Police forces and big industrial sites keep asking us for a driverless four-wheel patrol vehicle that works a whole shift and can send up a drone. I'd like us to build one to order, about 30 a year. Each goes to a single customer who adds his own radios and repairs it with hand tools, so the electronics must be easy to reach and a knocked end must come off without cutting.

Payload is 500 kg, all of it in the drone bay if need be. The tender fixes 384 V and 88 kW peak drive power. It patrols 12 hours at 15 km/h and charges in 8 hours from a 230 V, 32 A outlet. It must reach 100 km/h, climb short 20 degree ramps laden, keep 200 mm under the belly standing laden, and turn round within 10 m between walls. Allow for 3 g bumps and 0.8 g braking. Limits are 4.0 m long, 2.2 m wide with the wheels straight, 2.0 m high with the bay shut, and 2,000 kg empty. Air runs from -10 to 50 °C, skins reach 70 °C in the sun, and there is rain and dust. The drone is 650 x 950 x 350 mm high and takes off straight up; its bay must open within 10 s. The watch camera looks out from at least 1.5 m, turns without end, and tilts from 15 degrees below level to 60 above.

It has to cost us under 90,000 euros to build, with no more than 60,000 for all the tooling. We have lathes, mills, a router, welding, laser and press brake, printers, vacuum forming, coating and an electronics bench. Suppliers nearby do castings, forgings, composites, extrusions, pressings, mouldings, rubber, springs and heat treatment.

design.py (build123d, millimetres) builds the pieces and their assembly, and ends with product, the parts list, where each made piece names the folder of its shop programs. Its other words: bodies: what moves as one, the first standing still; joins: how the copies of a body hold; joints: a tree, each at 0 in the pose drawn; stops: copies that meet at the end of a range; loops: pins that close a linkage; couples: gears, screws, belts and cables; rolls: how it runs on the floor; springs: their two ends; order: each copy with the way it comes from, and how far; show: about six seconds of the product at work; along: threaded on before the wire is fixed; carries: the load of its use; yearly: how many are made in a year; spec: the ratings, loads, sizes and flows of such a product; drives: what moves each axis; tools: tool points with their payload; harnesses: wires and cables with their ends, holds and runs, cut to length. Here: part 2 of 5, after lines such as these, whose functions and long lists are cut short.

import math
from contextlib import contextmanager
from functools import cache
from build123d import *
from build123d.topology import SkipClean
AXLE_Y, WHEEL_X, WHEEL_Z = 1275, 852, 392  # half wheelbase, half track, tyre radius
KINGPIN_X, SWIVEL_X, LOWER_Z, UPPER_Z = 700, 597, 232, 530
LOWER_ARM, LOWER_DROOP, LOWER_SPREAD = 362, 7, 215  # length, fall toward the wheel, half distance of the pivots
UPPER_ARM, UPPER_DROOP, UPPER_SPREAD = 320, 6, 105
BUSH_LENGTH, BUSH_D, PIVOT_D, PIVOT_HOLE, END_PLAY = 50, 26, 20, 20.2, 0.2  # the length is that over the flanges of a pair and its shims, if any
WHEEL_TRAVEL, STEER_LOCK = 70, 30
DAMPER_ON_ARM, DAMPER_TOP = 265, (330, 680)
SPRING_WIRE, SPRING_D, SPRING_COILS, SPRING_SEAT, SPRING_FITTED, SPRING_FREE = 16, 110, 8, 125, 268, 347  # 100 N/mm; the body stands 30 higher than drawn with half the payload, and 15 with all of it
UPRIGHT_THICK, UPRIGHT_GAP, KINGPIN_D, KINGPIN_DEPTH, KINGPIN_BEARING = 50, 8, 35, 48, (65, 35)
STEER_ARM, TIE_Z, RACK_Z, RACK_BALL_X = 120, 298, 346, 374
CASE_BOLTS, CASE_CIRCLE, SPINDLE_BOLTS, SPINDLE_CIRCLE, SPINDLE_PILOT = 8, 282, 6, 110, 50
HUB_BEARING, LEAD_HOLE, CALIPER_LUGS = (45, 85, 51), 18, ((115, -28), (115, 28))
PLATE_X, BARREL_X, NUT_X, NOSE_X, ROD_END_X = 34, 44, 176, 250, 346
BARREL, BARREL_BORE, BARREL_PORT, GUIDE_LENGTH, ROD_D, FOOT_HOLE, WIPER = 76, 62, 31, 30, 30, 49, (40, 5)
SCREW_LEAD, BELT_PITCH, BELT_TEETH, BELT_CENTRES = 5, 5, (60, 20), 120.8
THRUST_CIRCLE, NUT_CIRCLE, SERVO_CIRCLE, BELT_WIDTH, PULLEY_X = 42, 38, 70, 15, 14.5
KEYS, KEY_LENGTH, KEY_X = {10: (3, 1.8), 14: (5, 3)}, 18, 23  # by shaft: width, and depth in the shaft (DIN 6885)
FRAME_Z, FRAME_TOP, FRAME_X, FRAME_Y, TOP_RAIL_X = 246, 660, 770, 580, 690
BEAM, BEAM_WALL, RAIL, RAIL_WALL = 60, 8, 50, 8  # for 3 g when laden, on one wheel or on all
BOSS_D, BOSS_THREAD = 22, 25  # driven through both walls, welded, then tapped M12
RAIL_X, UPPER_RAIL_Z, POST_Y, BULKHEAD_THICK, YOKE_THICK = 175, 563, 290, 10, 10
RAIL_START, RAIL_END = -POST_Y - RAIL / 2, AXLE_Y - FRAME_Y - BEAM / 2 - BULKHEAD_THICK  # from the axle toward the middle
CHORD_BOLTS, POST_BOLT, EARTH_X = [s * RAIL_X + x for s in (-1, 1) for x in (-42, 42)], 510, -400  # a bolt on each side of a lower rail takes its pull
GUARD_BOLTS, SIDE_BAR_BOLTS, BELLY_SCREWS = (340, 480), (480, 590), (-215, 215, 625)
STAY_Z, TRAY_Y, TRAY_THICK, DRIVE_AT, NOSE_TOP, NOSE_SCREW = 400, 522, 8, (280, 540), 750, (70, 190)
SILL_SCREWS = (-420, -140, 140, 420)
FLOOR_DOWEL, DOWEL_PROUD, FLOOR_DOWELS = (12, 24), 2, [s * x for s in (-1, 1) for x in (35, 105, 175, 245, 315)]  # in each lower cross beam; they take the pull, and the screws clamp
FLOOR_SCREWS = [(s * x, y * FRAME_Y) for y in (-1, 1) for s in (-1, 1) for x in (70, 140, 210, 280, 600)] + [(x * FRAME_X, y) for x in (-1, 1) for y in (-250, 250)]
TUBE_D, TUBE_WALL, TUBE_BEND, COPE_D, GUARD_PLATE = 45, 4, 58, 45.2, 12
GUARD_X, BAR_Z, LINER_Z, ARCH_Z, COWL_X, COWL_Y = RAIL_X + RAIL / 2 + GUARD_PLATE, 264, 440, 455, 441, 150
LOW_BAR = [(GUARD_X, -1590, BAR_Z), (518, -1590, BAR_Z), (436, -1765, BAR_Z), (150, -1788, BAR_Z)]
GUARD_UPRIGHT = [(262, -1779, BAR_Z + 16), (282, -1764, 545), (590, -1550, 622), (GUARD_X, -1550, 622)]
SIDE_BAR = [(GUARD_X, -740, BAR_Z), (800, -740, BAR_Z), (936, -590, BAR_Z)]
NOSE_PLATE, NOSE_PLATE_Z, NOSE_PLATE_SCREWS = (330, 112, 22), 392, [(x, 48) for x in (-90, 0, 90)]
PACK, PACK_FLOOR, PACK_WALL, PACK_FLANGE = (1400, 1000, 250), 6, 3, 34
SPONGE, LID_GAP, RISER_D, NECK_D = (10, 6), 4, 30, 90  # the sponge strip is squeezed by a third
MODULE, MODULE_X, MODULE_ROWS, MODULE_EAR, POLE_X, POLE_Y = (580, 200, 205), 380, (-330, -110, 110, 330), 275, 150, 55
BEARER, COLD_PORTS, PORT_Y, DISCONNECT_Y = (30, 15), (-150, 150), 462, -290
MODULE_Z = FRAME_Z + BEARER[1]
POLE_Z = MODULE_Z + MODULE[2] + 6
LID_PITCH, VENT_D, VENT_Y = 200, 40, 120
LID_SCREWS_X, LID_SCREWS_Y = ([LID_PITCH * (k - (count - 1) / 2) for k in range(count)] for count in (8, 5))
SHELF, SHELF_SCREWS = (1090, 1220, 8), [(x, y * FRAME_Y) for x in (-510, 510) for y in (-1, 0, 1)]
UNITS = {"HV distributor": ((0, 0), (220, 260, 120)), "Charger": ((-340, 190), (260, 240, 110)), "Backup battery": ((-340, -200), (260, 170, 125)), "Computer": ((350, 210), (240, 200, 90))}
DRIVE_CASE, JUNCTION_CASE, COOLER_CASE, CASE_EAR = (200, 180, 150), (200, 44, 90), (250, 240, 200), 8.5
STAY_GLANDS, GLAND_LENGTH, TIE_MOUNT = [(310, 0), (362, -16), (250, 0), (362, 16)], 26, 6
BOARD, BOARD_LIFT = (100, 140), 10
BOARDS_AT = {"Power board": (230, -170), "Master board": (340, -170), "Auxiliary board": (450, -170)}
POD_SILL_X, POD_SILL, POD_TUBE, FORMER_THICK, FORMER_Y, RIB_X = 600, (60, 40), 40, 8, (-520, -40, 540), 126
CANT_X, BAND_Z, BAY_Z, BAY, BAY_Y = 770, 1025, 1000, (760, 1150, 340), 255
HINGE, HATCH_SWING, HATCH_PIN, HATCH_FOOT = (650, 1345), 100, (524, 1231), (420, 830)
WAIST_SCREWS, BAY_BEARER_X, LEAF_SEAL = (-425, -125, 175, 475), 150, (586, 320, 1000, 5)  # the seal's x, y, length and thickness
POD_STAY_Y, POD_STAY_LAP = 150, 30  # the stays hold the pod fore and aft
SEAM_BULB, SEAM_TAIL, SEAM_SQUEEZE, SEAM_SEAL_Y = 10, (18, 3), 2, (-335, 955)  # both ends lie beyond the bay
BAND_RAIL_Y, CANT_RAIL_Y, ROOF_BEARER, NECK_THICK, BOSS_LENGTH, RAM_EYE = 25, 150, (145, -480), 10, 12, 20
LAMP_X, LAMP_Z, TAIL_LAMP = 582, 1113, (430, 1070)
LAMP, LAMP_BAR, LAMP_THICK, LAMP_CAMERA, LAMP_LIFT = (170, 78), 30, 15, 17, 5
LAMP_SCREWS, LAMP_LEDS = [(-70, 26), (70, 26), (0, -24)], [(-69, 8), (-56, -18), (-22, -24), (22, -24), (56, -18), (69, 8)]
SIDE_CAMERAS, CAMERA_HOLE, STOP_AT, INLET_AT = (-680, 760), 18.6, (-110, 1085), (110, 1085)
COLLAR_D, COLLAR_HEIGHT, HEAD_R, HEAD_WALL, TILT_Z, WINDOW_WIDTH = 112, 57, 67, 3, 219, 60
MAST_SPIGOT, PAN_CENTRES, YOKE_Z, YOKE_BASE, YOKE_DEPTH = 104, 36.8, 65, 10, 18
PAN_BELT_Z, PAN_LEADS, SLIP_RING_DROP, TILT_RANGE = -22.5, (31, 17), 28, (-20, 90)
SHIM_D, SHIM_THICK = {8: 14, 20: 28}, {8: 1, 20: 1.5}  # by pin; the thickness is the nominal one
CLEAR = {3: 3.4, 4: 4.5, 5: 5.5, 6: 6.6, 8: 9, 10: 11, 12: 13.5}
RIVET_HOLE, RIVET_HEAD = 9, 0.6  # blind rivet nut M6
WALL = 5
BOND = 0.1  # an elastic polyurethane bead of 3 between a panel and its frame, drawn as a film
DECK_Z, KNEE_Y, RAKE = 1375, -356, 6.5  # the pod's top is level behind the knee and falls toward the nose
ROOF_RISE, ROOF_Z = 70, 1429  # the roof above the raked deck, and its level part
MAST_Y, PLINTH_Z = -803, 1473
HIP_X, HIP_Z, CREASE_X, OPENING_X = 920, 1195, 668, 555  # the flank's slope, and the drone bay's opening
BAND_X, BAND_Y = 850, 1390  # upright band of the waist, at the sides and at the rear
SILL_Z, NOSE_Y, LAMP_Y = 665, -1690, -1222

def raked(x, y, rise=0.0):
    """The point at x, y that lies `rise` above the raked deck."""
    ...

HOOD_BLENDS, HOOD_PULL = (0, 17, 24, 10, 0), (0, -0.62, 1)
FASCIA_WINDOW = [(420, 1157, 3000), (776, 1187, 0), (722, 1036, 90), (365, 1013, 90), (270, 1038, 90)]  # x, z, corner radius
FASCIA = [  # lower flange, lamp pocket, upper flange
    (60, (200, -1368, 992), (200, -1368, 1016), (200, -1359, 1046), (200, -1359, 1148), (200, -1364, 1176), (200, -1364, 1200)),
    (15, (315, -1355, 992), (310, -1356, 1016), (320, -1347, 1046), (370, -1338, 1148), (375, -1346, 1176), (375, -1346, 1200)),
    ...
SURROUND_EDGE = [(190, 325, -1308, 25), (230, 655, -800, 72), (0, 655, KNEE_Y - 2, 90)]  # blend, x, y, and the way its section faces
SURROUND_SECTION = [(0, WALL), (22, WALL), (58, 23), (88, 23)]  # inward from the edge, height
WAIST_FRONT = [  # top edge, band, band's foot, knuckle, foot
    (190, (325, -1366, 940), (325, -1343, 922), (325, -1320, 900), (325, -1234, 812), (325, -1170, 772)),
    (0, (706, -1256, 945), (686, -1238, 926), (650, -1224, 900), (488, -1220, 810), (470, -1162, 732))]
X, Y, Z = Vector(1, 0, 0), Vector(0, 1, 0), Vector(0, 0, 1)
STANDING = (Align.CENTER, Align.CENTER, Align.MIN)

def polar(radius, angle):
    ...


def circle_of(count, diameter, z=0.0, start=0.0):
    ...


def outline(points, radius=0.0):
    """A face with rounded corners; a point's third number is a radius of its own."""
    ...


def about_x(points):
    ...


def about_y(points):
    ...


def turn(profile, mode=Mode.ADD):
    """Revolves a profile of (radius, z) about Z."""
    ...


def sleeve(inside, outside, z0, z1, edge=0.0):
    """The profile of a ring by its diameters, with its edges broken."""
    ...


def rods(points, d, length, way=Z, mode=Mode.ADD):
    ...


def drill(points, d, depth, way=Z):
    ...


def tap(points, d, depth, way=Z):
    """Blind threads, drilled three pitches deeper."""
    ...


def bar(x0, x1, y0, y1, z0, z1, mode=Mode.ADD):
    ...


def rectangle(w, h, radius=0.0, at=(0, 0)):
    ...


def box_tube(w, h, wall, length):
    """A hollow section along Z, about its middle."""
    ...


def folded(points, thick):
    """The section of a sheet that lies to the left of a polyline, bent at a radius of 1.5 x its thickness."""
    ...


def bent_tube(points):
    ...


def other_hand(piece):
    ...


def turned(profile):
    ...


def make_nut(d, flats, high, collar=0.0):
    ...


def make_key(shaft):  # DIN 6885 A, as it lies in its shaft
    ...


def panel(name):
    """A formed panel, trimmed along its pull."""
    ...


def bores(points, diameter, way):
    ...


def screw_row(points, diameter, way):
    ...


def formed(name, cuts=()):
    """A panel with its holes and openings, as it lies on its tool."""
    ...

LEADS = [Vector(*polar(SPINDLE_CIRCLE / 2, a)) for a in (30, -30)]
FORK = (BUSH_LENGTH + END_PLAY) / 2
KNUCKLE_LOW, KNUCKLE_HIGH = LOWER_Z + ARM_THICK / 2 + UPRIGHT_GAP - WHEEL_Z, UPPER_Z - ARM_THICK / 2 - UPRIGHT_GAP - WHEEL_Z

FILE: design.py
def make_upright():
    low, high = KNUCKLE_LOW, KNUCKLE_HIGH
    with BuildPart() as upright:
        extrude(outline([(-36, low), (STEER_ARM + 24, low, 4), (STEER_ARM + 24, low + 20, 4), (84, low + 20), (84, -42), (135, -42), (135, 42), (75, 70), (36, high), (-36, high), (-78, 55), (-78, -55)], 11),
                UPRIGHT_THICK / 2, both=True)
        for points, d in (([Vector()], SPINDLE_PILOT), (circle_of(SPINDLE_BOLTS, SPINDLE_CIRCLE) + [Vector(p) for p in CALIPER_LUGS], CLEAR[12]), (LEADS, 20)):
            drill([p - Z * UPRIGHT_THICK / 2 for p in points], d, UPRIGHT_THICK)
        for end, way in ((low, Y), (high, -Y)):
            tap([(0, end, 0)], 12, KINGPIN_DEPTH + 22, way)
            drill([(0, end, 0)], KINGPIN_D, KINGPIN_DEPTH, way)
        drill([(STEER_ARM, low, 0)], 16.1, 20, Y)
    return upright.part


def make_steering_encoder():
    with BuildPart() as encoder:
        extrude(rectangle(56, 56, 8), 58)
        chamfer(encoder.edges().group_by(Axis.Z)[-1], 3)
        bar(-58, 0, -19, 19, 0, 6)
        drill([(0, 0, 0)], 51, 22)
        drill([(-50, y, 0) for y in (-11, 11)], CLEAR[5], 6)
    return encoder.part


LOWER_PIVOT = Vector(SWIVEL_X, 0, LOWER_Z) - X.rotate(Axis.Y, LOWER_DROOP) * LOWER_ARM
UPPER_PIVOT = Vector(SWIVEL_X, 0, UPPER_Z) - X.rotate(Axis.Y, UPPER_DROOP) * UPPER_ARM
DAMPER_HEAD = Vector(DAMPER_TOP[0], 0, DAMPER_TOP[1])
ARM_SWING = [LOWER_DROOP + math.degrees(math.asin((LOWER_Z + lift - LOWER_PIVOT.Z) / LOWER_ARM)) for lift in (-WHEEL_TRAVEL, WHEEL_TRAVEL)]


def damper_foot(swing=0.0):
    return LOWER_PIVOT + X.rotate(Axis.Y, LOWER_DROOP - swing) * DAMPER_ON_ARM


DAMPER_LENGTH = (DAMPER_HEAD - damper_foot()).length
REBOUND, BUMP = (abs((DAMPER_HEAD - damper_foot(a)).length - DAMPER_LENGTH) for a in ARM_SWING)
PISTON = 170


def make_damper_tube():
    top = PISTON + 20 + REBOUND
    with BuildPart() as tube:
        turn([(0, 13), (12, 13), (23, 34), (23, SPRING_SEAT - 8), (58, SPRING_SEAT - 8), (58, SPRING_SEAT), (38, SPRING_SEAT), (38, SPRING_SEAT + 8), (23, SPRING_SEAT + 8), (23, top + 30),
              (9.05, top + 30), (9.05, top), (20, top), (20, PISTON - BUMP), (0, PISTON - BUMP)])
        rods([(0, -BUSH_LENGTH / 2, 0)], 38, BUSH_LENGTH, Y)
        drill([(0, -BUSH_LENGTH / 2, 0)], PIVOT_D + 0.05, BUSH_LENGTH, Y)
    return tube.part


def make_damper_rod():
    seat, eye = SPRING_SEAT + SPRING_FITTED + 10, BUSH_LENGTH - 2 * SHIM_THICK[PIVOT_D]  # the eye is shimmed between its towers
    with BuildPart() as rod:
        turn([(0, PISTON), (19.95, PISTON), (19.95, PISTON + 20), (9, PISTON + 20), (9, seat), (22, seat), (22, seat + 8), (12, seat + 14), (12, DAMPER_LENGTH - 13), (0, DAMPER_LENGTH - 13)])
        rods([(0, -eye / 2, DAMPER_LENGTH)], 38, eye, Y)
        drill([(0, -eye / 2, DAMPER_LENGTH)], PIVOT_D + 0.05, eye, Y)
    return rod.part


def make_spring_seat():
    with BuildPart() as seat:
        turn([(9.05, -8), (38, -8), (38, 0), (58, 0), (58, 6), (26, 13), (22.05, 13), (22.05, 10), (9.05, 10)])
        bar(0, 60, -9.05, 9.05, -8, 13, Mode.SUBTRACT)
    return seat.part


def make_road_spring():
    return turned(sleeve(SPRING_D - 2 * SPRING_WIRE, SPRING_D, 0, SPRING_FITTED))


# ---------------------------------------------------------------- steering actuator
PORTS = [Vector(i * BARREL_PORT, j * BARREL_PORT) for i in (-1, 1) for j in (-1, 1)]
TIE_LENGTH = math.hypot(KINGPIN_X - RACK_BALL_X, RACK_Z - TIE_Z)
TIE_ROD = 243
PUSH_ROD = [(8.5, NUT_X), (23.5, NUT_X), (24, NUT_X + 0.5), (24, NUT_X + 10), (ROD_D / 2 - 0.02, NUT_X + 10), (ROD_D / 2 - 0.02, ROD_END_X - 2), (ROD_D / 2 - 1, ROD_END_X),
            (8, ROD_END_X), (8, NUT_X + 140), (8.5, NUT_X + 140)]


def octagon(flats):
    a, b = flats / 2, flats / 2 - 15
    return about_x([(a, b), (b, a), (-b, a), (-a, b)])


BARREL_OUTLINE = about_x([(BARREL / 2, BARREL / 2 - 2), (BARREL / 2 - 2, BARREL / 2), (2 - BARREL / 2, BARREL / 2), (-BARREL / 2, BARREL / 2 - 2)])


def make_actuator_barrel():
    with BuildPart() as barrel:
        extrude(Pos(0, 0, BARREL_X) * outline(BARREL_OUTLINE), NOSE_X - BARREL_X)
        extrude(outline(octagon(BARREL_BORE)), NOSE_X, mode=Mode.SUBTRACT)
        tap([p + Z * BARREL_X for p in PORTS], 6, 18)
        tap([p + Z * NOSE_X for p in PORTS], 6, 18, -Z)
    return barrel.part


def make_servo_plate():
    with BuildPart() as plate:
        extrude(Pos(0, 0, PLATE_X) * rectangle(BELT_CENTRES + BARREL, BARREL, 6, (BELT_CENTRES / 2, 0)), BARREL_X - PLATE_X)
        for points, d in (([Vector()], 26), (PORTS, CLEAR[6]), (circle_of(3, THRUST_CIRCLE), 6), ([X * BELT_CENTRES], 50.4), ([p + X * BELT_CENTRES for p in circle_of(4, SERVO_CIRCLE, 0, 45)], 5)):
            drill(points, d, BARREL_X)
    return plate.part


def make_actuator_nose():
    with BuildPart() as nose:
        extrude(Pos(0, 0, NOSE_X) * rectangle(BARREL, 2 * FOOT_HOLE + 20, 3), GUIDE_LENGTH)
        drill([Z * NOSE_X], ROD_D + 4, GUIDE_LENGTH)
        drill([Z * (NOSE_X + GUIDE_LENGTH)], *WIPER, -Z)
        drill([p + Z * NOSE_X for p in PORTS], CLEAR[6], GUIDE_LENGTH)
        drill([(-BARREL / 2, y, NOSE_X + GUIDE_LENGTH / 2) for y in (-FOOT_HOLE, FOOT_HOLE)], CLEAR[12], BARREL, X)
    return nose.part


def make_push_rod():
    with BuildPart() as rod:
        turn(PUSH_ROD)
        drill(circle_of(4, NUT_CIRCLE, NUT_X), 5, 10)
    return rod.part


def make_nut_guide():
    with BuildPart() as guide:
        extrude(Pos(0, 0, NUT_X - 25) * outline(octagon(BARREL_BORE - 0.4), 2), 15)
        drill([Vector()], 28.2, NUT_X)
        drill(circle_of(4, NUT_CIRCLE), CLEAR[5], NUT_X)
    return guide.part


def make_ball_screw():
    key = make_key(10)
    with BuildPart() as screw:
        turn([(0, 4), (5, 4), (5, 33), (6, 33), (6, BARREL_X + 25), (8, BARREL_X + 25), (8, NUT_X + 64), (0, NUT_X + 64)])
        add(key, mode=Mode.SUBTRACT)
    return screw.part


def make_ball_nut():
    with BuildPart() as nut:
        turn([(8.03, NUT_X - 42), (14, NUT_X - 42), (14, NUT_X - 10), (24, NUT_X - 10), (24, NUT_X), (8.03, NUT_X)])
        drill(circle_of(4, NUT_CIRCLE), CLEAR[5], NUT_X)
    return nut.part


def make_thrust_bearing_outer():
    with BuildPart() as ring:
        turn(sleeve(25, 55, BARREL_X, BARREL_X + 25))
        drill(circle_of(3, THRUST_CIRCLE, BARREL_X), CLEAR[6], 25)
        drill(circle_of(3, THRUST_CIRCLE, BARREL_X + 16), 11, 9)
    return ring.part


def make_servo_case():
    with BuildPart() as case:
        extrude(Pos(0, 0, BARREL_X) * rectangle(60, 60, 4), 175)
        drill(circle_of(4, SERVO_CIRCLE + 8, BARREL_X + 7, 45), 20, 175)
        drill(circle_of(4, SERVO_CIRCLE, BARREL_X, 45), CLEAR[5], 7)
        rods([Z * BARREL_X], 50, 3, -Z)
        drill([Vector()], 14.1, BARREL_X + 40)
    return case.part


def make_servo_shaft():
    key = make_key(14)
    with BuildPart() as shaft:
        rods([Z * (BARREL_X - 32)], 14, 71.8)
        add(key, mode=Mode.SUBTRACT)
    return shaft.part


def key_top(shaft):
    width, depth = KEYS[shaft]
    return shaft / 2 - depth + width


def pulley_radius(teeth, pitch):
    """Over the teeth, inside the belt's pitch line."""
    return teeth * pitch / (2 * math.pi) - 0.115 * pitch


def make_pulley(teeth, pitch, width, bore, hub):
    """Teeth about z = 0, the hub with its set screw above them."""
    radius = pulley_radius(teeth, pitch)
    with BuildPart() as pulley:
        Cylinder(radius, width + 1)
        with PolarLocations(radius, teeth):
            Box(0.8 * pitch, 0.55 * pitch, width + 1, mode=Mode.SUBTRACT)
        rods([Z * (width / 2 + 0.5), Z * (-width / 2 - 1.5)], 2 * radius + 4, 1)
        rods([Z * (width / 2 + 1.5)], hub, 9)
        drill([Z * -width], bore + 0.02, 50)
        drill([Z * (width / 2 + 6)], 4, hub, X)
        if bore in KEYS:
            bar(0, key_top(bore) + 0.2, -KEYS[bore][0] / 2 - 0.01, KEYS[bore][0] / 2 + 0.01, -width, 2 * width, Mode.SUBTRACT)
    return pulley.part


def make_belt(teeth, pitch, width, centres):  # teeth left off
    with BuildPart() as belt:
        for back, mode in ((0.35 * pitch, Mode.ADD), (0, Mode.SUBTRACT)):
            large, small = (pulley_radius(n, pitch) + back for n in teeth)
            angle = math.degrees(math.acos((large - small) / centres))
            a, b = ([Vector(*polar(r, t)) + X * at for t in (angle, middle, -angle)] for r, at, middle in ((large, 0, 180), (small, centres, 0)))
            loop = Wire([Edge.make_three_point_arc(*a), Edge.make_line(a[2], b[2]), Edge.make_three_point_arc(*b[::-1]), Edge.make_line(b[0], a[0])])
            extrude(Face(loop), width / 2, both=True, mode=mode)
    return belt.part


def make_axial_joint_socket():
    with BuildPart() as socket:
        turn([(0, -48), (8, -48), (8, ROD_END_X - RACK_BALL_X), (17, ROD_END_X - RACK_BALL_X), (17, 4), (13, 7), (0, 7)])
        with Locations((0, -20, -22), (0, 20, -22)):
            Box(40, 10, 12, mode=Mode.SUBTRACT)
        Sphere(12.04, mode=Mode.SUBTRACT)
    return socket.part


def make_axial_joint_stud():
    with BuildPart() as stud:
        Sphere(12)
        turn([(0, 0), (6.5, 0), (6.5, 22), (8, 26), (8, 66), (0, 66)])
    return stud.part


def make_tie_rod():
    with BuildPart() as rod:
        with BuildSketch():
            RegularPolygon(12, 6, major_radius=False)
        extrude(amount=TIE_ROD)
        tap([Vector()], 16, 30)
        tap([Z * TIE_ROD], 16, 30, -Z)
    return rod.part


def make_tie_rod_end():
    with BuildPart() as housing:
        rods([Y * -5], 38, 18, Y)
        turn([(0, -15), (10, -15), (8, -26), (8, -66), (0, -66)])
        Sphere(12.04, rotation=(90, 0, 0), mode=Mode.SUBTRACT)
    return housing.part


def make_tie_rod_stud():
    with BuildPart() as stud:
        Sphere(12)
        turn([(0, 0), (6.5, 0), (6.5, -14), (12, -15), (12, -18), (8, -18), (8, -36), (6, -36), (6, -53), (0, -53)])
    return stud.part


# ---------------------------------------------------------------- folded sheet
STAY_HEIGHT, NOSE_REACH = NOSE_TOP - WALL - RIVET_HEAD - UPPER_RAIL_Z - RAIL / 2, -NOSE_Y - WALL - AXLE_Y + RAIL_START
PACK_SECTION = [(PACK_FLANGE, PACK[2]), (0, PACK[2]), (0, 0)]
POD_Z, POD_SIDE = FRAME_TOP + POD_SILL[1], POD_SILL_X + POD_SILL[0] / 2
FOLDS = {  # section, thickness, length
    "cover stay": ([(-192, 0), (-160, 0), (-110, STAY_HEIGHT - 3), (110, STAY_HEIGHT - 3), (160, 0), (192, 0)], 3, 50),
    "nose bracket": ([(-192, 0), (-150, 0), (-125, NOSE_REACH - 3), (125, NOSE_REACH - 3), (150, 0), (192, 0)], 3, 50),
    "nose liner": ([(GUARD_X, -1612), (348, -1612), (COWL_X + 10, -1480), (COWL_X + 10, -AXLE_Y - COWL_Y)], 3, 280),
    "strut cowl": ([(COWL_Y, 478), (COWL_Y, 615), (COWL_Y - 40, 655), (40 - COWL_Y, 655), (-COWL_Y, 615), (-COWL_Y, 478)], 3, 74),
    "arch liner": ([(430, -925), (FRAME_X + 15, -698), (FRAME_X + 15, -FRAME_Y - BEAM / 2)], 3, 320),
    "pack side": (PACK_SECTION, PACK_WALL, PACK[1]),
    "pack end": (PACK_SECTION, PACK_WALL, PACK[0] + 2 * PACK_FLANGE),
    "board cover": ([(-204, 0), (-172, 0), (-172, 118), (172, 118), (172, 0), (204, 0)], 2, 140),
    "pod stay": ([(BAY[0] / 2, BAY_Z + 15 + POD_STAY_LAP), (BAY[0] / 2, BAY_Z + 5), (POD_SIDE, POD_Z + 5), (POD_SIDE, POD_Z - POD_STAY_LAP)], 4, 150),
    "bay tub": ([(-BAY[0] / 2, BAY[2]), (-BAY[0] / 2, 0), (BAY[0] / 2, 0), (BAY[0] / 2, BAY[2])], 3, BAY[1])}


def fold(name):
    section, thick, length = FOLDS[name]
    extrude(folded(section, thick), length / 2, both=True)


# ---------------------------------------------------------------- centre frame
# A beam lies along its own Z, with its Y up.
CROSS_BEAM, SIDE_BEAM, FRAME_POST = 2 * FRAME_X + BEAM, 2 * FRAME_Y - BEAM, FRAME_TOP - FRAME_Z - 2 * BEAM
MIDDLE_BEAM = 2 * TOP_RAIL_X - BEAM


def frame_beam(length, side, threads, across=()):
    """A beam with threads (size, places) in its upper or lower wall, and holes (size, depth, way, places) from any side."""
    with BuildPart() as beam:
        box_tube(BEAM, BEAM, BEAM_WALL, length)
        for d, places in threads:
            drill([(0, side * BEAM / 2, z) for z in places], d, BEAM_WALL, Y * -side)
        for d, depth, way, places in across:
            drill([Z * z - way * BEAM / 2 for z in places], d, depth, way)
    return beam.part


def make_lower_cross_beam():
    return frame_beam(CROSS_BEAM, -1, [(8, [x for x, y in FLOOR_SCREWS if y == FRAME_Y])], [(BOSS_D, BEAM, X, CHORD_BOLTS), (FLOOR_DOWEL[0], BEAM_WALL, Y, FLOOR_DOWELS)])


def make_lower_side_beam():
    return frame_beam(SIDE_BEAM, -1, [(8, [y for x, y in FLOOR_SCREWS if x == FRAME_X])])


def pod_bearer(length, *more):
    return frame_beam(length, 1, [(8, [x for x, y in SHELF_SCREWS if not y])], [(BOSS_D, BEAM, Y, (-POD_SILL_X, POD_SILL_X)), *more])


def make_upper_cross_beam():
    return pod_bearer(CROSS_BEAM, (6, BEAM_WALL, X, [EARTH_X]))


def make_middle_beam():
    return pod_bearer(MIDDLE_BEAM)


def make_upper_side_beam():
    return frame_beam(SIDE_BEAM, 1, [(6, SILL_SCREWS)])


def make_frame_post():
    with BuildPart() as post:
        box_tube(BEAM, BEAM, BEAM_WALL, FRAME_POST)
        drill([(0, -BEAM / 2, POST_BOLT - (FRAME_Z + FRAME_TOP) / 2)], BOSS_D, BEAM, Y)
    return post.part


def make_beam_boss(length=BEAM):
    with BuildPart() as boss:
        rods([Vector()], BOSS_D, length, -Z)
        tap([Vector()], 12, BOSS_THREAD, -Z)
    return boss.part


def make_rail_boss():
    return make_beam_boss(RAIL)


def make_earth_stud():
    with BuildPart() as stud:
        add(make_nut(6, 13, 6))
        rods([Z * -BEAM_WALL], 6, BEAM_WALL + 18)
    return stud.part


# ---------------------------------------------------------------- axle subframe
RAIL_MIDDLE, RAIL_TOP, LOWER_RAIL_Z = (RAIL_START + RAIL_END) / 2, FRAME_Z + RAIL, FRAME_Z + RAIL / 2
POST_MIDDLE = (LOWER_RAIL_Z + UPPER_RAIL_Z) / 2
NOTCH = RAIL_X - RAIL / 2 - 0.3, RAIL_X + RAIL / 2 + 0.3


def make_upper_rail():
    with BuildPart() as rail:
        box_tube(RAIL, RAIL, RAIL_WALL, RAIL_END - RAIL_START)
    return rail.part


def make_lower_rail():
    with BuildPart() as rail:
        box_tube(RAIL, RAIL, RAIL_WALL, RAIL_END - RAIL_START)
        drill([(0, -RAIL / 2, y - RAIL_MIDDLE) for y in BELLY_SCREWS], 6, RAIL_WALL, Y)
        drill([(-RAIL / 2, 0, y - RAIL_MIDDLE) for y in SIDE_BAR_BOLTS], BOSS_D, RAIL, X)
    return rail.part


def make_subframe_post():
    with BuildPart() as post:
        box_tube(RAIL, RAIL, RAIL_WALL, UPPER_RAIL_Z - LOWER_RAIL_Z - RAIL)
        drill([(-RAIL / 2, 0, z - POST_MIDDLE) for z in GUARD_BOLTS], BOSS_D, RAIL, X)
    return post.part


def make_bulkhead():
    with BuildPart() as plate:
        extrude(outline(about_y([(240, FRAME_Z), (240, 306), (215, 330), (215, 600), (125, 600), (125, 315, 20)]), 8), BULKHEAD_THICK)
        drill([(x, FRAME_Z + BEAM / 2) for x in CHORD_BOLTS] + about_y([(RAIL_X, POST_BOLT)]), CLEAR[12], BULKHEAD_THICK)
    return plate.part


def yoke(seat, depth, eye, rim):
    """A plate that saddles both rails and carries a pivot at each end."""
    with BuildPart() as plate:
        extrude(outline(about_y([(NOTCH[0], seat - depth, 0), (NOTCH[0], seat, 0), (NOTCH[1], seat, 0), (NOTCH[1], seat - depth, 0), *rim]), 18), YOKE_THICK / 2, both=True)
        drill([(x, eye.Z, -YOKE_THICK) for x in (-eye.X, eye.X)], PIVOT_HOLE, 2 * YOKE_THICK)
    return plate.part


def make_lower_yoke():
    return yoke(RAIL_TOP, 45, LOWER_PIVOT, [(LOWER_PIVOT.X + 26, RAIL_TOP - 45), (LOWER_PIVOT.X + 26, RAIL_TOP + 26)])


def make_upper_yoke():
    top = UPPER_RAIL_Z + RAIL / 2
    return yoke(top, 50, UPPER_PIVOT, [(UPPER_PIVOT.X + 26, top - 50), (UPPER_PIVOT.X + 26, top + 4), (RAIL_X + 40, top + 26)])


def make_damper_tower():
    (x, z), top = DAMPER_TOP, UPPER_RAIL_Z + RAIL / 2
    return yoke(top, 20, DAMPER_HEAD, [(NOTCH[1] + 14, top - 20, 4), (240, 622), (x + 25, z - 14), (x + 25, z + 25), (140, z - 20)])


def make_actuator_bed():
    with BuildPart() as bed:
        extrude(rectangle(165, 2 * (LOWER_SPREAD - FORK - YOKE_THICK - STEER_ARM), 4, (207.5, 0)), RACK_Z - BARREL / 2 - RAIL_TOP)
        drill([(NOSE_X + GUIDE_LENGTH / 2, y, 0) for y in (-FOOT_HOLE, FOOT_HOLE)], 12, 20)
    return bed.part


def make_bed_gusset():
    with BuildPart() as gusset:
        extrude(outline([(RAIL_X + RAIL / 2, FRAME_Z + 8), (212, FRAME_Z + 8), (284, RAIL_TOP - 10), (284, RAIL_TOP), (RAIL_X + RAIL / 2, RAIL_TOP)]), YOKE_THICK / 2, both=True)
    return gusset.part


def ears(case, at=(0, 0)):
    """Where a bought case is screwed down."""
    return [Vector(at[0] + s * (case[0] / 2 + 10), at[1]) for s in (-1, 1)]


def make_drive_tray():
    with BuildPart() as tray:
        extrude(rectangle(810, 250, 10), TRAY_THICK)
        drill([Vector()], 200, TRAY_THICK)
        drill(ears(COOLER_CASE) + [p for s in (-1, 1) for p in ears(DRIVE_CASE, (s * DRIVE_AT[0], DRIVE_AT[1] - TRAY_Y))], 6, TRAY_THICK)
    return tray.part


def make_cable_stay():
    with BuildPart() as stay:
        extrude(outline(about_y([(215, -25), (235, -35), (385, -35), (385, 35), (235, 35), (215, 25)]), 6), 6)
        drill(about_y(STAY_GLANDS), 20, 6)
        drill(ears(JUNCTION_CASE), 6, 6)
    return stay.part


def make_cover_stay():
    with BuildPart() as stay:
        fold("cover stay")
        drill([(x, STAY_HEIGHT, 0) for x in (-NOSE_SCREW[0], NOSE_SCREW[0])], RIVET_HOLE, 3, -Y)
    return stay.part


def make_nose_bracket():
    with BuildPart() as bracket:
        fold("nose bracket")
        drill([(x, NOSE_REACH, 0) for x, _ in NOSE_PLATE_SCREWS], CLEAR[6], 3, -Y)
    return bracket.part


def make_belly_plate():
    with BuildPart() as plate:
        extrude(rectangle(2 * RAIL_X + RAIL, RAIL_END - RAIL_START - 10, 10, (0, RAIL_MIDDLE)), 3)
        extrude([rectangle(200, 12, 5, (0, TRAY_Y + 24 * k)) for k in range(-4, 5)], 3, mode=Mode.SUBTRACT)
        drill([(x, y, 0) for x in (-RAIL_X, RAIL_X) for y in BELLY_SCREWS], CLEAR[6], 3)
    return plate.part


# ---------------------------------------------------------------- guards, liners and chassis covers
LOW_BAR_PATH = LOW_BAR + [(-x, y, z) for x, y, z in reversed(LOW_BAR)]
SIDE_BAR_PATH = SIDE_BAR + [(x, -y, z) for x, y, z in reversed(SIDE_BAR)]
BAR_WAY = (Vector(LOW_BAR[2]) - Vector(LOW_BAR[3])).normalized()
NOSE_HOLES = [Vector(s * NOSE_SCREW[0], NOSE_SCREW[1] - AXLE_Y, NOSE_TOP) for s in (-1, 1)]
SILL_HOLES = [Vector(TOP_RAIL_X, y, SILL_Z) for y in SILL_SCREWS]


def make_low_bar():
    return bent_tube(LOW_BAR_PATH)


def make_side_bar():
    return bent_tube(SIDE_BAR_PATH)


def make_guard_upright_left():
    with BuildPart() as upright:
        add(bent_tube(GUARD_UPRIGHT))
        drill([Vector(*GUARD_UPRIGHT[0][:2], BAR_Z) - BAR_WAY * 40], COPE_D, 80, BAR_WAY)
    return upright.part


def make_guard_upright_right():
    return other_hand(make_guard_upright_left())


def make_guard_plate():
    with BuildPart() as plate:
        extrude(outline([(-1624, 236), (-1548, 236), (-1548, 540), (-1515, 580), (-1515, 656), (-1585, 656), (-1624, 610)], 8), GUARD_PLATE / 2, both=True)
        drill([(-AXLE_Y - POST_Y, z, -GUARD_PLATE) for z in GUARD_BOLTS], CLEAR[12], 2 * GUARD_PLATE)
    return plate.part


def make_side_bar_plate():
    with BuildPart() as plate:
        extrude(rectangle(156, 58, 8, (0, BAR_Z + 1)), GUARD_PLATE / 2, both=True)
        drill([(y - AXLE_Y - SIDE_BAR[0][1], LOWER_RAIL_Z, -GUARD_PLATE) for y in SIDE_BAR_BOLTS], CLEAR[12], 2 * GUARD_PLATE)
    return plate.part


def make_nose_liner():
    with BuildPart() as liner:
        fold("nose liner")
    return liner.part


def make_strut_cowl():
    with BuildPart() as cowl:
        fold("strut cowl")
    return cowl.part


def make_arch_liner():
    with BuildPart() as liner:
        fold("arch liner")
    return liner.part


def make_nose_cover():
    return formed("nose", bores(NOSE_HOLES, 7, -Z) + bores([(x, NOSE_Y, NOSE_PLATE_Z + z) for x, z in NOSE_PLATE_SCREWS], 7, Y))


def make_nose_plate():
    width, height, thick = NOSE_PLATE
    with BuildPart() as plate:
        extrude(rectangle(width, height, 14), thick)
        chamfer(plate.edges().group_by(Axis.Z)[-1], 5)
        extrude(Pos(0, 0, thick - 6) * rectangle(width - 36, height - 32, 6), 6, mode=Mode.SUBTRACT)
        tap([(x, z, 0) for x, z in NOSE_PLATE_SCREWS], 6, 14)
    return plate.part


def make_sill_cover():
    return formed("sill", screw_row(SILL_HOLES, 7, -Z))


# ---------------------------------------------------------------- battery pack
LID_SCREW = PACK_FLANGE - 9  # beyond the wall's inner face

LID_SCREWS = [(x, s * (PACK[1] / 2 + LID_SCREW)) for s in (-1, 1) for x in LID_SCREWS_X] + [(s * (PACK[0] / 2 + LID_SCREW), y) for s in (-1, 1) for y in LID_SCREWS_Y]
RISERS = [(s * MODULE_X + x, PORT_Y) for s in (-1, 1) for x in COLD_PORTS]


def make_pack_floor():
    with BuildPart() as floor:
        extrude(rectangle(CROSS_BEAM, 2 * FRAME_Y + BEAM - 4, 10), PACK_FLOOR)
        drill(FLOOR_SCREWS, CLEAR[10], PACK_FLOOR)
        drill([(x, s * FRAME_Y) for s in (-1, 1) for x in FLOOR_DOWELS], FLOOR_DOWEL[0], PACK_FLOOR)
        drill([(0, DISCONNECT_Y + y) for y in (-150, 150)], 6, PACK_FLOOR)
    return floor.part


def make_floor_dowel():
    """A screw in its lower end draws it out again."""
    radius, length = FLOOR_DOWEL[0] / 2, FLOOR_DOWEL[1]
    return turned([(0, 10), (3, 10), (3, 0), (radius - 1, 0), (radius, 1), (radius, length - 2), (radius - 1, length), (0, length)])


def pack_wall(name, screws):
    with BuildPart() as wall:
        fold(name)
        drill([(LID_SCREW, PACK[2], z) for z in screws], RIVET_HOLE, PACK_WALL, -Y)
    return wall.part


def make_pack_side():
    return pack_wall("pack side", LID_SCREWS_Y)


def make_pack_end():
    return pack_wall("pack end", LID_SCREWS_X)


def make_pack_lid():
    with BuildPart() as lid:
        extrude(rectangle(PACK[0] + 2 * PACK_FLANGE, PACK[1] + 2 * PACK_FLANGE, 6), PACK_WALL)
        drill(LID_SCREWS, CLEAR[6], PACK_WALL)
        drill([(0, DISCONNECT_Y)], NECK_D + 6, PACK_WALL)
        drill(RISERS, RISER_D + 6, PACK_WALL)
        drill([(0, VENT_Y)], VENT_D + 0.5, PACK_WALL)
    return lid.part


def make_pack_vent():
    """Its membrane lets the pack breathe, and bursts if a cell gives off gas."""
    return turned([(0, -12), (VENT_D / 2, -12), (VENT_D / 2, 0), (27, 0), (27, 12, 3), (0, 12)])


def make_pack_seal():
    """A strip on the flange, inside the screws."""
    with BuildPart() as seal:
        for beyond, mode in ((8 + SPONGE[0], Mode.ADD), (8, Mode.SUBTRACT)):
            extrude(rectangle(PACK[0] + 2 * beyond, PACK[1] + 2 * beyond), SPONGE[1], mode=mode)
    return seal.part


def make_grommet(neck):
    bore, hole = neck / 2 - 0.5, neck / 2 + 3
    return turned([(bore + 1, -2), (hole + 1, -2), (hole + 1.5, 0), (hole, 0), (hole, PACK_WALL), (hole + 3, PACK_WALL), (hole + 3, PACK_WALL + 2), (bore, PACK_WALL + 2), (bore, 0)])


def make_module_bearer():
    with BuildPart() as bearer:
        Box(*BEARER, 880)
        drill([(0, -BEARER[1] / 2, y) for y in MODULE_ROWS], 8, BEARER[1], Y)
    return bearer.part


def make_cold_plate():
    with BuildPart() as plate:
        extrude(rectangle(500, 930, 10, (0, 20)), BEARER[1] - 0.2)  # heat paste fills the gap to the modules
        rods([(x, PORT_Y, 0) for x in COLD_PORTS], RISER_D, 310)
    return plate.part


def make_battery_module():
    length, width, height = MODULE
    with BuildPart() as module:
        extrude(rectangle(length, 60, 8), 22)
        extrude(rectangle(length - 54, width, 4), height)
        with Locations((0, 0, height)), GridLocations(30, 0, 14, 1):
            Box(2, width, 4, mode=Mode.SUBTRACT)
        poles = [(POLE_X - MODULE_X, y, POLE_Z - MODULE_Z) for y in (-POLE_Y, POLE_Y)]
        rods(poles, 24, 8, -Z)
        drill(poles, 8, 16, -Z)
        drill([(x, 0, 0) for x in (-MODULE_EAR, MODULE_EAR)], CLEAR[8], 22)
    return module.part


def make_disconnect_unit():
    top = POLE_Z - FRAME_Z
    with BuildPart() as unit:
        extrude(rectangle(40, 324, 8), 6)
        extrude(rectangle(140, 270, 10), top - 6)
        rods([Vector()], NECK_D, 262)
        extrude(rectangle(68, 56, 4), 335)
        poles = [(s * (POLE_X - 2 * POLE_Y), MODULE_ROWS[0] - POLE_Y - DISCONNECT_Y, top) for s in (-1, 1)]
        rods(poles, 24, 8, -Z)
        drill(poles, 8, 16, -Z)
        drill([(0, y, 0) for y in (-150, 150)], CLEAR[6], 6)
    return unit.part


def make_busbar(span=2 * POLE_Y):
    with BuildPart() as link:
        extrude(rectangle(span + 28, 28, 5), 3)
        drill([(x, 0, 0) for x in (-span / 2, span / 2)], CLEAR[8], 3)
    return link.part


def make_bank_busbar():
    return make_busbar(2 * POLE_X)


# ---------------------------------------------------------------- electrics
BOARD_HOLES = [Vector(i * (BOARD[0] / 2 - 5), j * (BOARD[1] / 2 - 5)) for i in (-1, 1) for j in (-1, 1)]
BOARD_COVER_SCREWS = [Vector(BOARDS_AT["Master board"]) + X * s * 192 for s in (-1, 1)]


def make_case(size):
    """A sealed unit as sold: a finned case on two ears."""
    width, depth, height = size
    with BuildPart() as case:
        extrude(rectangle(width + 36, 30, 6), CASE_EAR)
        extrude(rectangle(width, depth, 8), height)
        with Locations((0, 0, height)), GridLocations(20, 0, int(width / 20) - 1, 1):
            Box(10, depth - 20, 16, mode=Mode.SUBTRACT)
        drill(ears(size), CLEAR[6], CASE_EAR)
    return case.part


def make_motor_drive():
    with BuildPart() as drive:
        add(make_case(DRIVE_CASE))
        extrude(rectangle(70, 50, 8, (0, -55)), 260)
    return drive.part


def make_gland(bore):
    with BuildPart() as gland_:
        add(make_nut(bore, 24, 5))
        with Locations((0, 0, 9)):
            add(make_nut(bore, 24, 11))
        turn([(bore / 2, -6), (10, -6), (10, GLAND_LENGTH - 3), (8.5, GLAND_LENGTH), (bore / 2, GLAND_LENGTH)])
    return gland_.part


def make_tie_mount():
    with BuildPart() as mount_:
        extrude(rectangle(20, 20, 2), 1.5)
        bar(-6, 6, -4, 4, 0, TIE_MOUNT)
        bar(-3, 3, -4, 4, 1.5, TIE_MOUNT - 1.5, Mode.SUBTRACT)
    return mount_.part


def make_shelf():
    with BuildPart() as shelf:
        extrude(rectangle(*SHELF[:2], 10), SHELF[2])
        extrude([rectangle(940, 210, 20, (0, y)) for y in (-435, 435)], SHELF[2], mode=Mode.SUBTRACT)
        drill(SHELF_SCREWS, CLEAR[8], SHELF[2])
        drill([p for at, case in UNITS.values() for p in ears(case, at)] + BOARD_COVER_SCREWS, 6, SHELF[2])
        drill([Vector(at) + p for at in BOARDS_AT.values() for p in BOARD_HOLES], 3, SHELF[2])
    return shelf.part


def blank_board():
    with BuildPart() as board:
        extrude(rectangle(*BOARD), 1.6)
        drill(BOARD_HOLES, 3.2, 1.6)
    return board.part


def make_power_board():
    return blank_board()


def make_master_board():
    return blank_board()


def make_auxiliary_board():
    return blank_board()


def make_board_cover():
    with BuildPart() as cover:
        fold("board cover")
        drill([(x, 0, 0) for x in (-192, 192)], CLEAR[6], 2, Y)
    return cover.part


# ---------------------------------------------------------------- pod frame
SLOPE = Vector(HIP_X - CREASE_X, 0, HIP_Z - DECK_Z).normalized()
CANT = Vector(CREASE_X, 0, DECK_Z) + SLOPE * ((CANT_X - CREASE_X) / SLOPE.X) + Y.cross(SLOPE) * (WALL + BOND + POD_TUBE / 2)
BAND_RAIL_X = BAND_X - WALL - RIVET_HEAD - POD_TUBE / 2
UNDER_DECK = -WALL - BOND - 4
CHIN = Vector(WAIST_FRONT[0][4]) - Vector(WAIST_FRONT[0][3])
CHIN_BAR = Vector(0, *WAIST_FRONT[0][3][1:]) + CHIN / 2 + X.cross(CHIN.normalized()) * (WALL + BOND + POD_TUBE / 2)
FASCIA_BAR = Vector(0, FASCIA[0][3][1] + WALL + BOND + POD_TUBE / 2, 1097)
TAIL_BAR = Vector(0, BAND_Y - WALL - BOND - POD_TUBE / 2, BAY_Z - POD_TUBE / 2)
TAIL_BEAM = TAIL_BAR.Y + POD_TUBE / 2 - 12 - FORMER_Y[2] - FORMER_THICK / 2
POD_TUBES = {"Band rail": 1150, "Cant rail": 1420, "Bonding bar": 2 * RIB_X + 24, "Tail beam": TAIL_BEAM, "Bay bearer": FORMER_Y[2] - FORMER_Y[1] - FORMER_THICK,
             "Nose strut": FORMER_Y[1] - FORMER_Y[0] - FORMER_THICK}


def pod_tube(name):
    with BuildPart() as tube:
        box_tube(POD_TUBE, POD_TUBE, 3, POD_TUBES[name])
    return tube.part


def make_band_rail():
    with BuildPart() as rail:
        add(pod_tube("Band rail"))
        drill([(POD_TUBE / 2, 0, y - BAND_RAIL_Y) for y in WAIST_SCREWS], RIVET_HOLE, 3, -X)
    return rail.part


def make_bay_bearer():
    return pod_tube("Bay bearer")


def make_nose_strut():
    return pod_tube("Nose strut")


def make_pod_stay():
    with BuildPart() as stay:
        fold("pod stay")
    return stay.part


def make_cant_rail():
    return pod_tube("Cant rail")


def make_bonding_bar():
    return pod_tube("Bonding bar")


def make_tail_beam():
    return pod_tube("Tail beam")


def make_pod_sill():
    with BuildPart() as sill:
        box_tube(*POD_SILL, 4, 2 * FRAME_Y + BEAM)
        for d, way in ((CLEAR[12], -Y), (20, Y)):  # the screws' heads pass the upper wall
            drill([Z * y for y in (-FRAME_Y, 0, FRAME_Y)], d, POD_SILL[1], way)
    return sill.part


def make_roof_bearer():
    with BuildPart() as bearer:
        box_tube(POD_TUBE, ROOF_RISE, 3, 400)
    return bearer.part


def tube_seat(u, v, angle):
    """The notch that takes a pod tube, open toward the angle."""
    return Pos(u, v) * Rot(0, 0, angle) * rectangle(2 * POD_TUBE, POD_TUBE + 0.4, 0, (POD_TUBE / 2, 0))


def former(top):
    """A cross frame that stands on the pod sills and carries the rails; `top` is its outline inward of the cant rail."""
    with BuildPart() as plate:
        extrude(outline(about_y([(370, 920), (HATCH_FOOT[0] - 16, HATCH_FOOT[1] - 18), (HATCH_FOOT[0] + 16, HATCH_FOOT[1] - 18), (470, 920), (572, 920, 40), (572, POD_Z, 0), (650, POD_Z, 0),
                                 (750, 900), (BAND_RAIL_X + 10, 985), (BAND_RAIL_X + 10, 1225), *top]), 10), FORMER_THICK / 2, both=True)
        cuts = [tube_seat(BAND_RAIL_X, BAND_Z, 0), tube_seat(CANT.X, CANT.Z, 90 + math.degrees(math.asin(SLOPE.Z))), outline([(675, 980), (760, 980), (760, 1190), (675, 1230)], 20)]
        extrude(cuts + [c.mirror(Plane.YZ) for c in cuts], FORMER_THICK, both=True, mode=Mode.SUBTRACT)
    return plate.part


def make_front_former():
    top = raked(0, FORMER_Y[0] - FORMER_THICK / 2, UNDER_DECK)[2]
    with BuildPart() as plate:
        add(former([(680, top)]))
        extrude([rectangle(420, 270, 40, (x, 1135)) for x in (-390, 390)] + [rectangle(170, 270, 40, (0, 1135))], FORMER_THICK, both=True, mode=Mode.SUBTRACT)
    return plate.part


def make_bay_former():
    with BuildPart() as plate:
        add(former([(HINGE[0] + 14, HINGE[1] + 18), (HINGE[0] - 20, HINGE[1] + 18), (HINGE[0] - 20, BAY_Z, 50)]))
        drill([(s * HINGE[0], HINGE[1], -FORMER_THICK) for s in (-1, 1)], 6, 2 * FORMER_THICK)
    return plate.part


def make_nose_rib():
    back = FORMER_Y[0] - FORMER_THICK / 2
    with BuildPart() as rib:
        extrude(outline([(back, 925, 0), (*raked(0, back, UNDER_DECK)[1:], 0), raked(0, -1300, UNDER_DECK)[1:], (FASCIA_BAR.Y - 10, 1210), (FASCIA_BAR.Y - 10, 950), (-1232, 834), (-1100, 925)], 10),
                FORMER_THICK / 2, both=True)
        extrude([tube_seat(FASCIA_BAR.Y, FASCIA_BAR.Z, 180), tube_seat(CHIN_BAR.Y, CHIN_BAR.Z, math.degrees(math.atan2(CHIN.Z, CHIN.Y)) - 90),
                 outline([(-600, 990), (-600, 1270), (-1250, 1200), (-1250, 990)], 40)], FORMER_THICK, both=True, mode=Mode.SUBTRACT)
    return rib.part


def make_deck_plate():
    """It reaches under the hatch's front seam, and sheds the rain forward, past the electrics."""
    with BuildPart() as plate:
        extrude(outline(about_y([(250, -895), (600, -490), (600, -30), (550, -30), (550, 185), (480, 185), (200, 60)]), 20), 4)
        extrude(rectangle(190, 460, 40, (0, -550)), 4, mode=Mode.SUBTRACT)  # the way to the pan belt
    return plate.part


def make_bay_tub():
    with BuildPart() as tub:
        fold("bay tub")
        drill([(p.X, 0, p.Y) for p in circle_of(4, 560, 0, 45)], CLEAR[6], 3, Y)
        drill([(x, 0, 30 - BAY[1] / 2) for x in (-300, 300)], 12, 3, Y)  # drains, behind the electrics
    return tub.part


def make_bay_end():
    with BuildPart() as end:
        extrude(rectangle(BAY[0], BAY[2], 7.5, (0, BAY[2] / 2)), 3)
    return end.part


def make_landing_pad():
    with BuildPart() as pad:
        Cylinder(320, 8, align=STANDING)
        drill(circle_of(4, 560, 0, 45), 8, 8)
    return pad.part


# ---------------------------------------------------------------- hatch
HATCH_REACH = (Vector(HATCH_PIN) - Vector(HATCH_FOOT)).length
FOOT_LENGTH = SHIM_THICK[8] + NECK_THICK + BOSS_LENGTH  # both eyes of the actuator lie in one plane
FOOT_BOSS, PIN_BOSS = (sleeve(6, 18, 0, length) for length in (FOOT_LENGTH, BOSS_LENGTH))
LEAF_FRAME = 6
LEAF_FRAME_Z = ROOF_Z - WALL - BOND - LEAF_FRAME


def make_leaf_frame():
    with BuildPart() as frame:
        extrude(rectangle(520, 920, 20, (285, 300)), LEAF_FRAME / 2, both=True)
        extrude([rectangle(380, 230, 30, (265, 300 + 285 * k)) for k in (-1, 0, 1)], LEAF_FRAME, both=True, mode=Mode.SUBTRACT)
    return frame.part


def make_leaf_seal():
    with BuildPart() as seal:
        Box(SPONGE[0], *LEAF_SEAL[2:], align=STANDING)
    return seal.part


def make_seam_seal():
    """A P-section under a leaf's inner edge; its bulb is drawn as it sits, pressed flat against that of the other leaf."""
    with BuildPart() as seal:
        with BuildSketch():
            Circle(SEAM_BULB / 2, align=(Align.CENTER, Align.MAX))
            Rectangle(*SEAM_TAIL, align=(Align.MIN, Align.MAX))
            split(bisect_by=Plane.YZ.offset(SEAM_SQUEEZE - SEAM_BULB / 2))
        extrude(amount=(SEAM_SEAL_Y[1] - SEAM_SEAL_Y[0]) / 2, both=True)
    return seal.part


def make_gooseneck():
    pin, top = Vector(HATCH_PIN) - Vector(HINGE), LEAF_FRAME_Z - HINGE[1]
    with BuildPart() as arm:
        with BuildSketch():
            Circle(155)
            Circle(122, mode=Mode.SUBTRACT)
            add(outline([(0, 0), (-100, top), (-200, top), (-200, -200), polar(200, 285)]), mode=Mode.INTERSECT)
            with Locations(polar(69, 285)):
                SlotCenterToCenter(138, 30, rotation=285)
            with Locations(pin * 0.92):
                SlotCenterToCenter(0.16 * pin.length, 32, rotation=math.degrees(math.atan2(pin.Y, pin.X)))
        extrude(amount=NECK_THICK / 2, both=True)
        drill([Z * -NECK_THICK], 8.1, 2 * NECK_THICK)
    return arm.part


def make_foot_boss():
    return turned(FOOT_BOSS)


def make_pin_boss():
    return turned(PIN_BOSS)


def make_hatch_actuator():
    with BuildPart() as housing:
        with BuildSketch(Plane.XY.offset(14)), Locations((-19, 0)):
            SlotCenterToCenter(38, 44)
        extrude(amount=30)
        rods([(0, 0, 44)], 33, 343)
        rods([(-38, 0, 44)], 34, 58)
        bar(-10, 10, -RAM_EYE / 2, RAM_EYE / 2, 0, 15)
        rods([(0, -RAM_EYE / 2, 0)], 20, RAM_EYE, Y)
        drill([(0, -12, 0)], 8.2, 24, Y)
        drill([(0, 0, 42)], 20.3, 400)
    return housing.part


def make_hatch_actuator_rod():
    with BuildPart() as rod:
        rods([(0, 0, HATCH_REACH)], 20, 361, -Z)
        bar(-10.5, 10.5, -RAM_EYE / 2, RAM_EYE / 2, HATCH_REACH - 10, HATCH_REACH + 10)
        drill([(0, -12, HATCH_REACH)], 8.2, 24, Y)
    return rod.part


# ---------------------------------------------------------------- pod panels
def fascia_window():
    """The window as drawn from ahead, laid on the hood and seen along the pull."""
    view, hood = Plane((0, -1300, LAMP_Z), X, HOOD_PULL), panel("hood")
    front = Compound([face for face in hood.faces() if face.center().Y < -1100 and 1000 < face.center().Z < 1220])

    def laid(p):
        return front.find_intersection_points(Axis((p.X, -2000, p.Y), Y))[0][0].project_to_plane(view)

    edges = [(edge, 3 + int(edge.length / 30)) for edge in outline(about_y(FASCIA_WINDOW)).edges()]
    window = Face(Wire([Edge.make_spline([laid(edge @ (k / count)) for k in range(count + 1)]) for edge, count in edges]))
    return window.fillet_2d(10.5, [window.vertices().sort_by(Axis.X)[k] for k in (0, -1)])  # round tips


def mast_opening(diameter):
    return Face(Wire.make_circle(diameter / 2, Plane((0, MAST_Y, PLINTH_Z))))


def opened(name, opening):
    return formed(name, [extrude(opening, 150, both=True)])


HEAD_LAMPS = [Plane((s * LAMP_X, LAMP_Y, LAMP_Z), X, -Y) for s in (1, -1)]
TAIL_LAMPS = [Plane((s * TAIL_LAMP[0], BAND_Y, TAIL_LAMP[1]), -X, Y) for s in (1, -1)]
ROOF_OPENING, PLINTH_OPENING = 230, MAST_SPIGOT + 1


def lamp_holes(lamps):
    holes = ((LAMP_SCREWS, CLEAR[4]), (LAMP_LEDS, 10), ([(0, LAMP_CAMERA)], CAMERA_HOLE))
    return [bore for lamp in lamps for points, d in holes for bore in bores([lamp.from_local_coords(p) for p in points], d, -lamp.z_dir)]


def make_hood():
    return opened("hood", fascia_window())


def make_flank_left():
    return formed("flank")


def make_flank_right():
    return other_hand(make_flank_left())


def make_fascia():
    return formed("fascia", lamp_holes(HEAD_LAMPS))


def make_roof_surround():
    return formed("surround")


SURROUND_RAIL = [(SURROUND_EDGE[-1][1] - u, h) for u, h in [(0, 0), *SURROUND_SECTION, (88, 0), (84, 0), (84, 19), (59, 19), (23, 0)]]
SURROUND_LENGTH = 1180


def make_surround_rail():
    with BuildPart() as rail:
        extrude(outline(SURROUND_RAIL), SURROUND_LENGTH / 2, both=True)
    return rail.part


def make_roof_panel():
    return opened("roof", mast_opening(ROOF_OPENING))


def make_plinth():
    return opened("plinth", mast_opening(PLINTH_OPENING))


def make_leaf_left():
    return formed("leaf")


def make_leaf_right():
    return other_hand(make_leaf_left())


def make_waist_front():
    return formed("waist front")


@cache
def make_waist_left():
    return formed("waist side", bores([(BAND_X, y, BAND_Z) for y in SIDE_CAMERAS], CAMERA_HOLE, -X) + screw_row([(BAND_X, y, BAND_Z) for y in WAIST_SCREWS], 8, -X))


def make_waist_right():
    return other_hand(make_waist_left())


def make_waist_rear():
    sockets = [bore for (x, z), d in ((STOP_AT, 22.5), (INLET_AT, 61)) for bore in bores([(x, BAND_Y, z)], d, -Y)]
    return formed("waist rear", lamp_holes(TAIL_LAMPS) + sockets)


# ---------------------------------------------------------------- lamps and sensors
LAMP_BOARD = about_y([(80, -36), (80, 36), (20, 36), (20, 0)])


def make_light_guide():
    half, high = LAMP[0] / 2, LAMP[1] / 2
    with BuildPart() as guide:
        extrude(outline(about_y([(half - 6, -high, 34), (half + 2, high, 2), (half - LAMP_BAR, high, 2), (half - LAMP_BAR - 4, LAMP_BAR - high, 12)])), LAMP_THICK)
        tap(LAMP_SCREWS, 4, 9)
    return guide.part


def make_lamp_bezel():
    with BuildPart() as bezel:
        extrude(outline(about_y([(42, -17), (46, 17)]), 7), 8)
        drill([Vector()], CAMERA_HOLE, 8)
    return bezel.part


def make_lamp_board():
    with BuildPart() as board:
        extrude(outline(LAMP_BOARD), 1.6)
        drill(LAMP_SCREWS, 4.3, 1.6)
    return board.part


def make_vision_sensor():
    return turned([(0, -42), (9, -42), (9, 0), (12, 0), (11, 2.5), (7, 2.5), (6, 1.5), (0, 1.5)])


def make_stop_button():
    return turned([(0, -50), (11, -50), (11, 0), (15, 0), (15, 10), (10, 10), (10, 18), (20, 18), (20, 30, 6), (0, 30)])


def make_charge_inlet():
    return turned([(0, -60), (30, -60), (30, 0), (42, 0), (42, 16, 5), (0, 16)])


# ---------------------------------------------------------------- camera head, from the plinth's top
PAN_COLLAR = [(15.99, -WALL + 0.5), (16.5, -WALL), (MAST_SPIGOT / 2 - 0.5, -WALL), (MAST_SPIGOT / 2, -WALL + 0.5), (MAST_SPIGOT / 2, 0), (COLLAR_D / 2, 0), (COLLAR_D / 2, COLLAR_HEIGHT - 1),
              (COLLAR_D / 2 - 1, COLLAR_HEIGHT), (16.5, COLLAR_HEIGHT), (15.99, COLLAR_HEIGHT - 0.5), (15.99, COLLAR_HEIGHT - 8), (14, COLLAR_HEIGHT - 8), (14, 2), (15.99, 2)]
PAN_SHAFT = [(6.3, -32), (9.5, -32), (10.005, -31.5), (10.005, COLLAR_HEIGHT - 1), (11.8, COLLAR_HEIGHT - 1), (11.8, YOKE_Z - 6), (30, YOKE_Z - 6), (30, YOKE_Z), (6.3, YOKE_Z)]
COLLAR_SCREWS, PAN_MOTOR_SCREWS, SLIP_RING_SCREWS = circle_of(3, 80, 0, 60), [Vector(PAN_CENTRES, y) for y in (-8.5, 8.5)], [Vector(0, y) for y in (-30, 30)]


PAN_POCKETS, PAN_POCKET_DEPTH = [(Vector(*PAN_LEADS, -WALL), 12), (Vector(PAN_CENTRES, 0, -WALL), 26)], 54  # for the motor and its leads
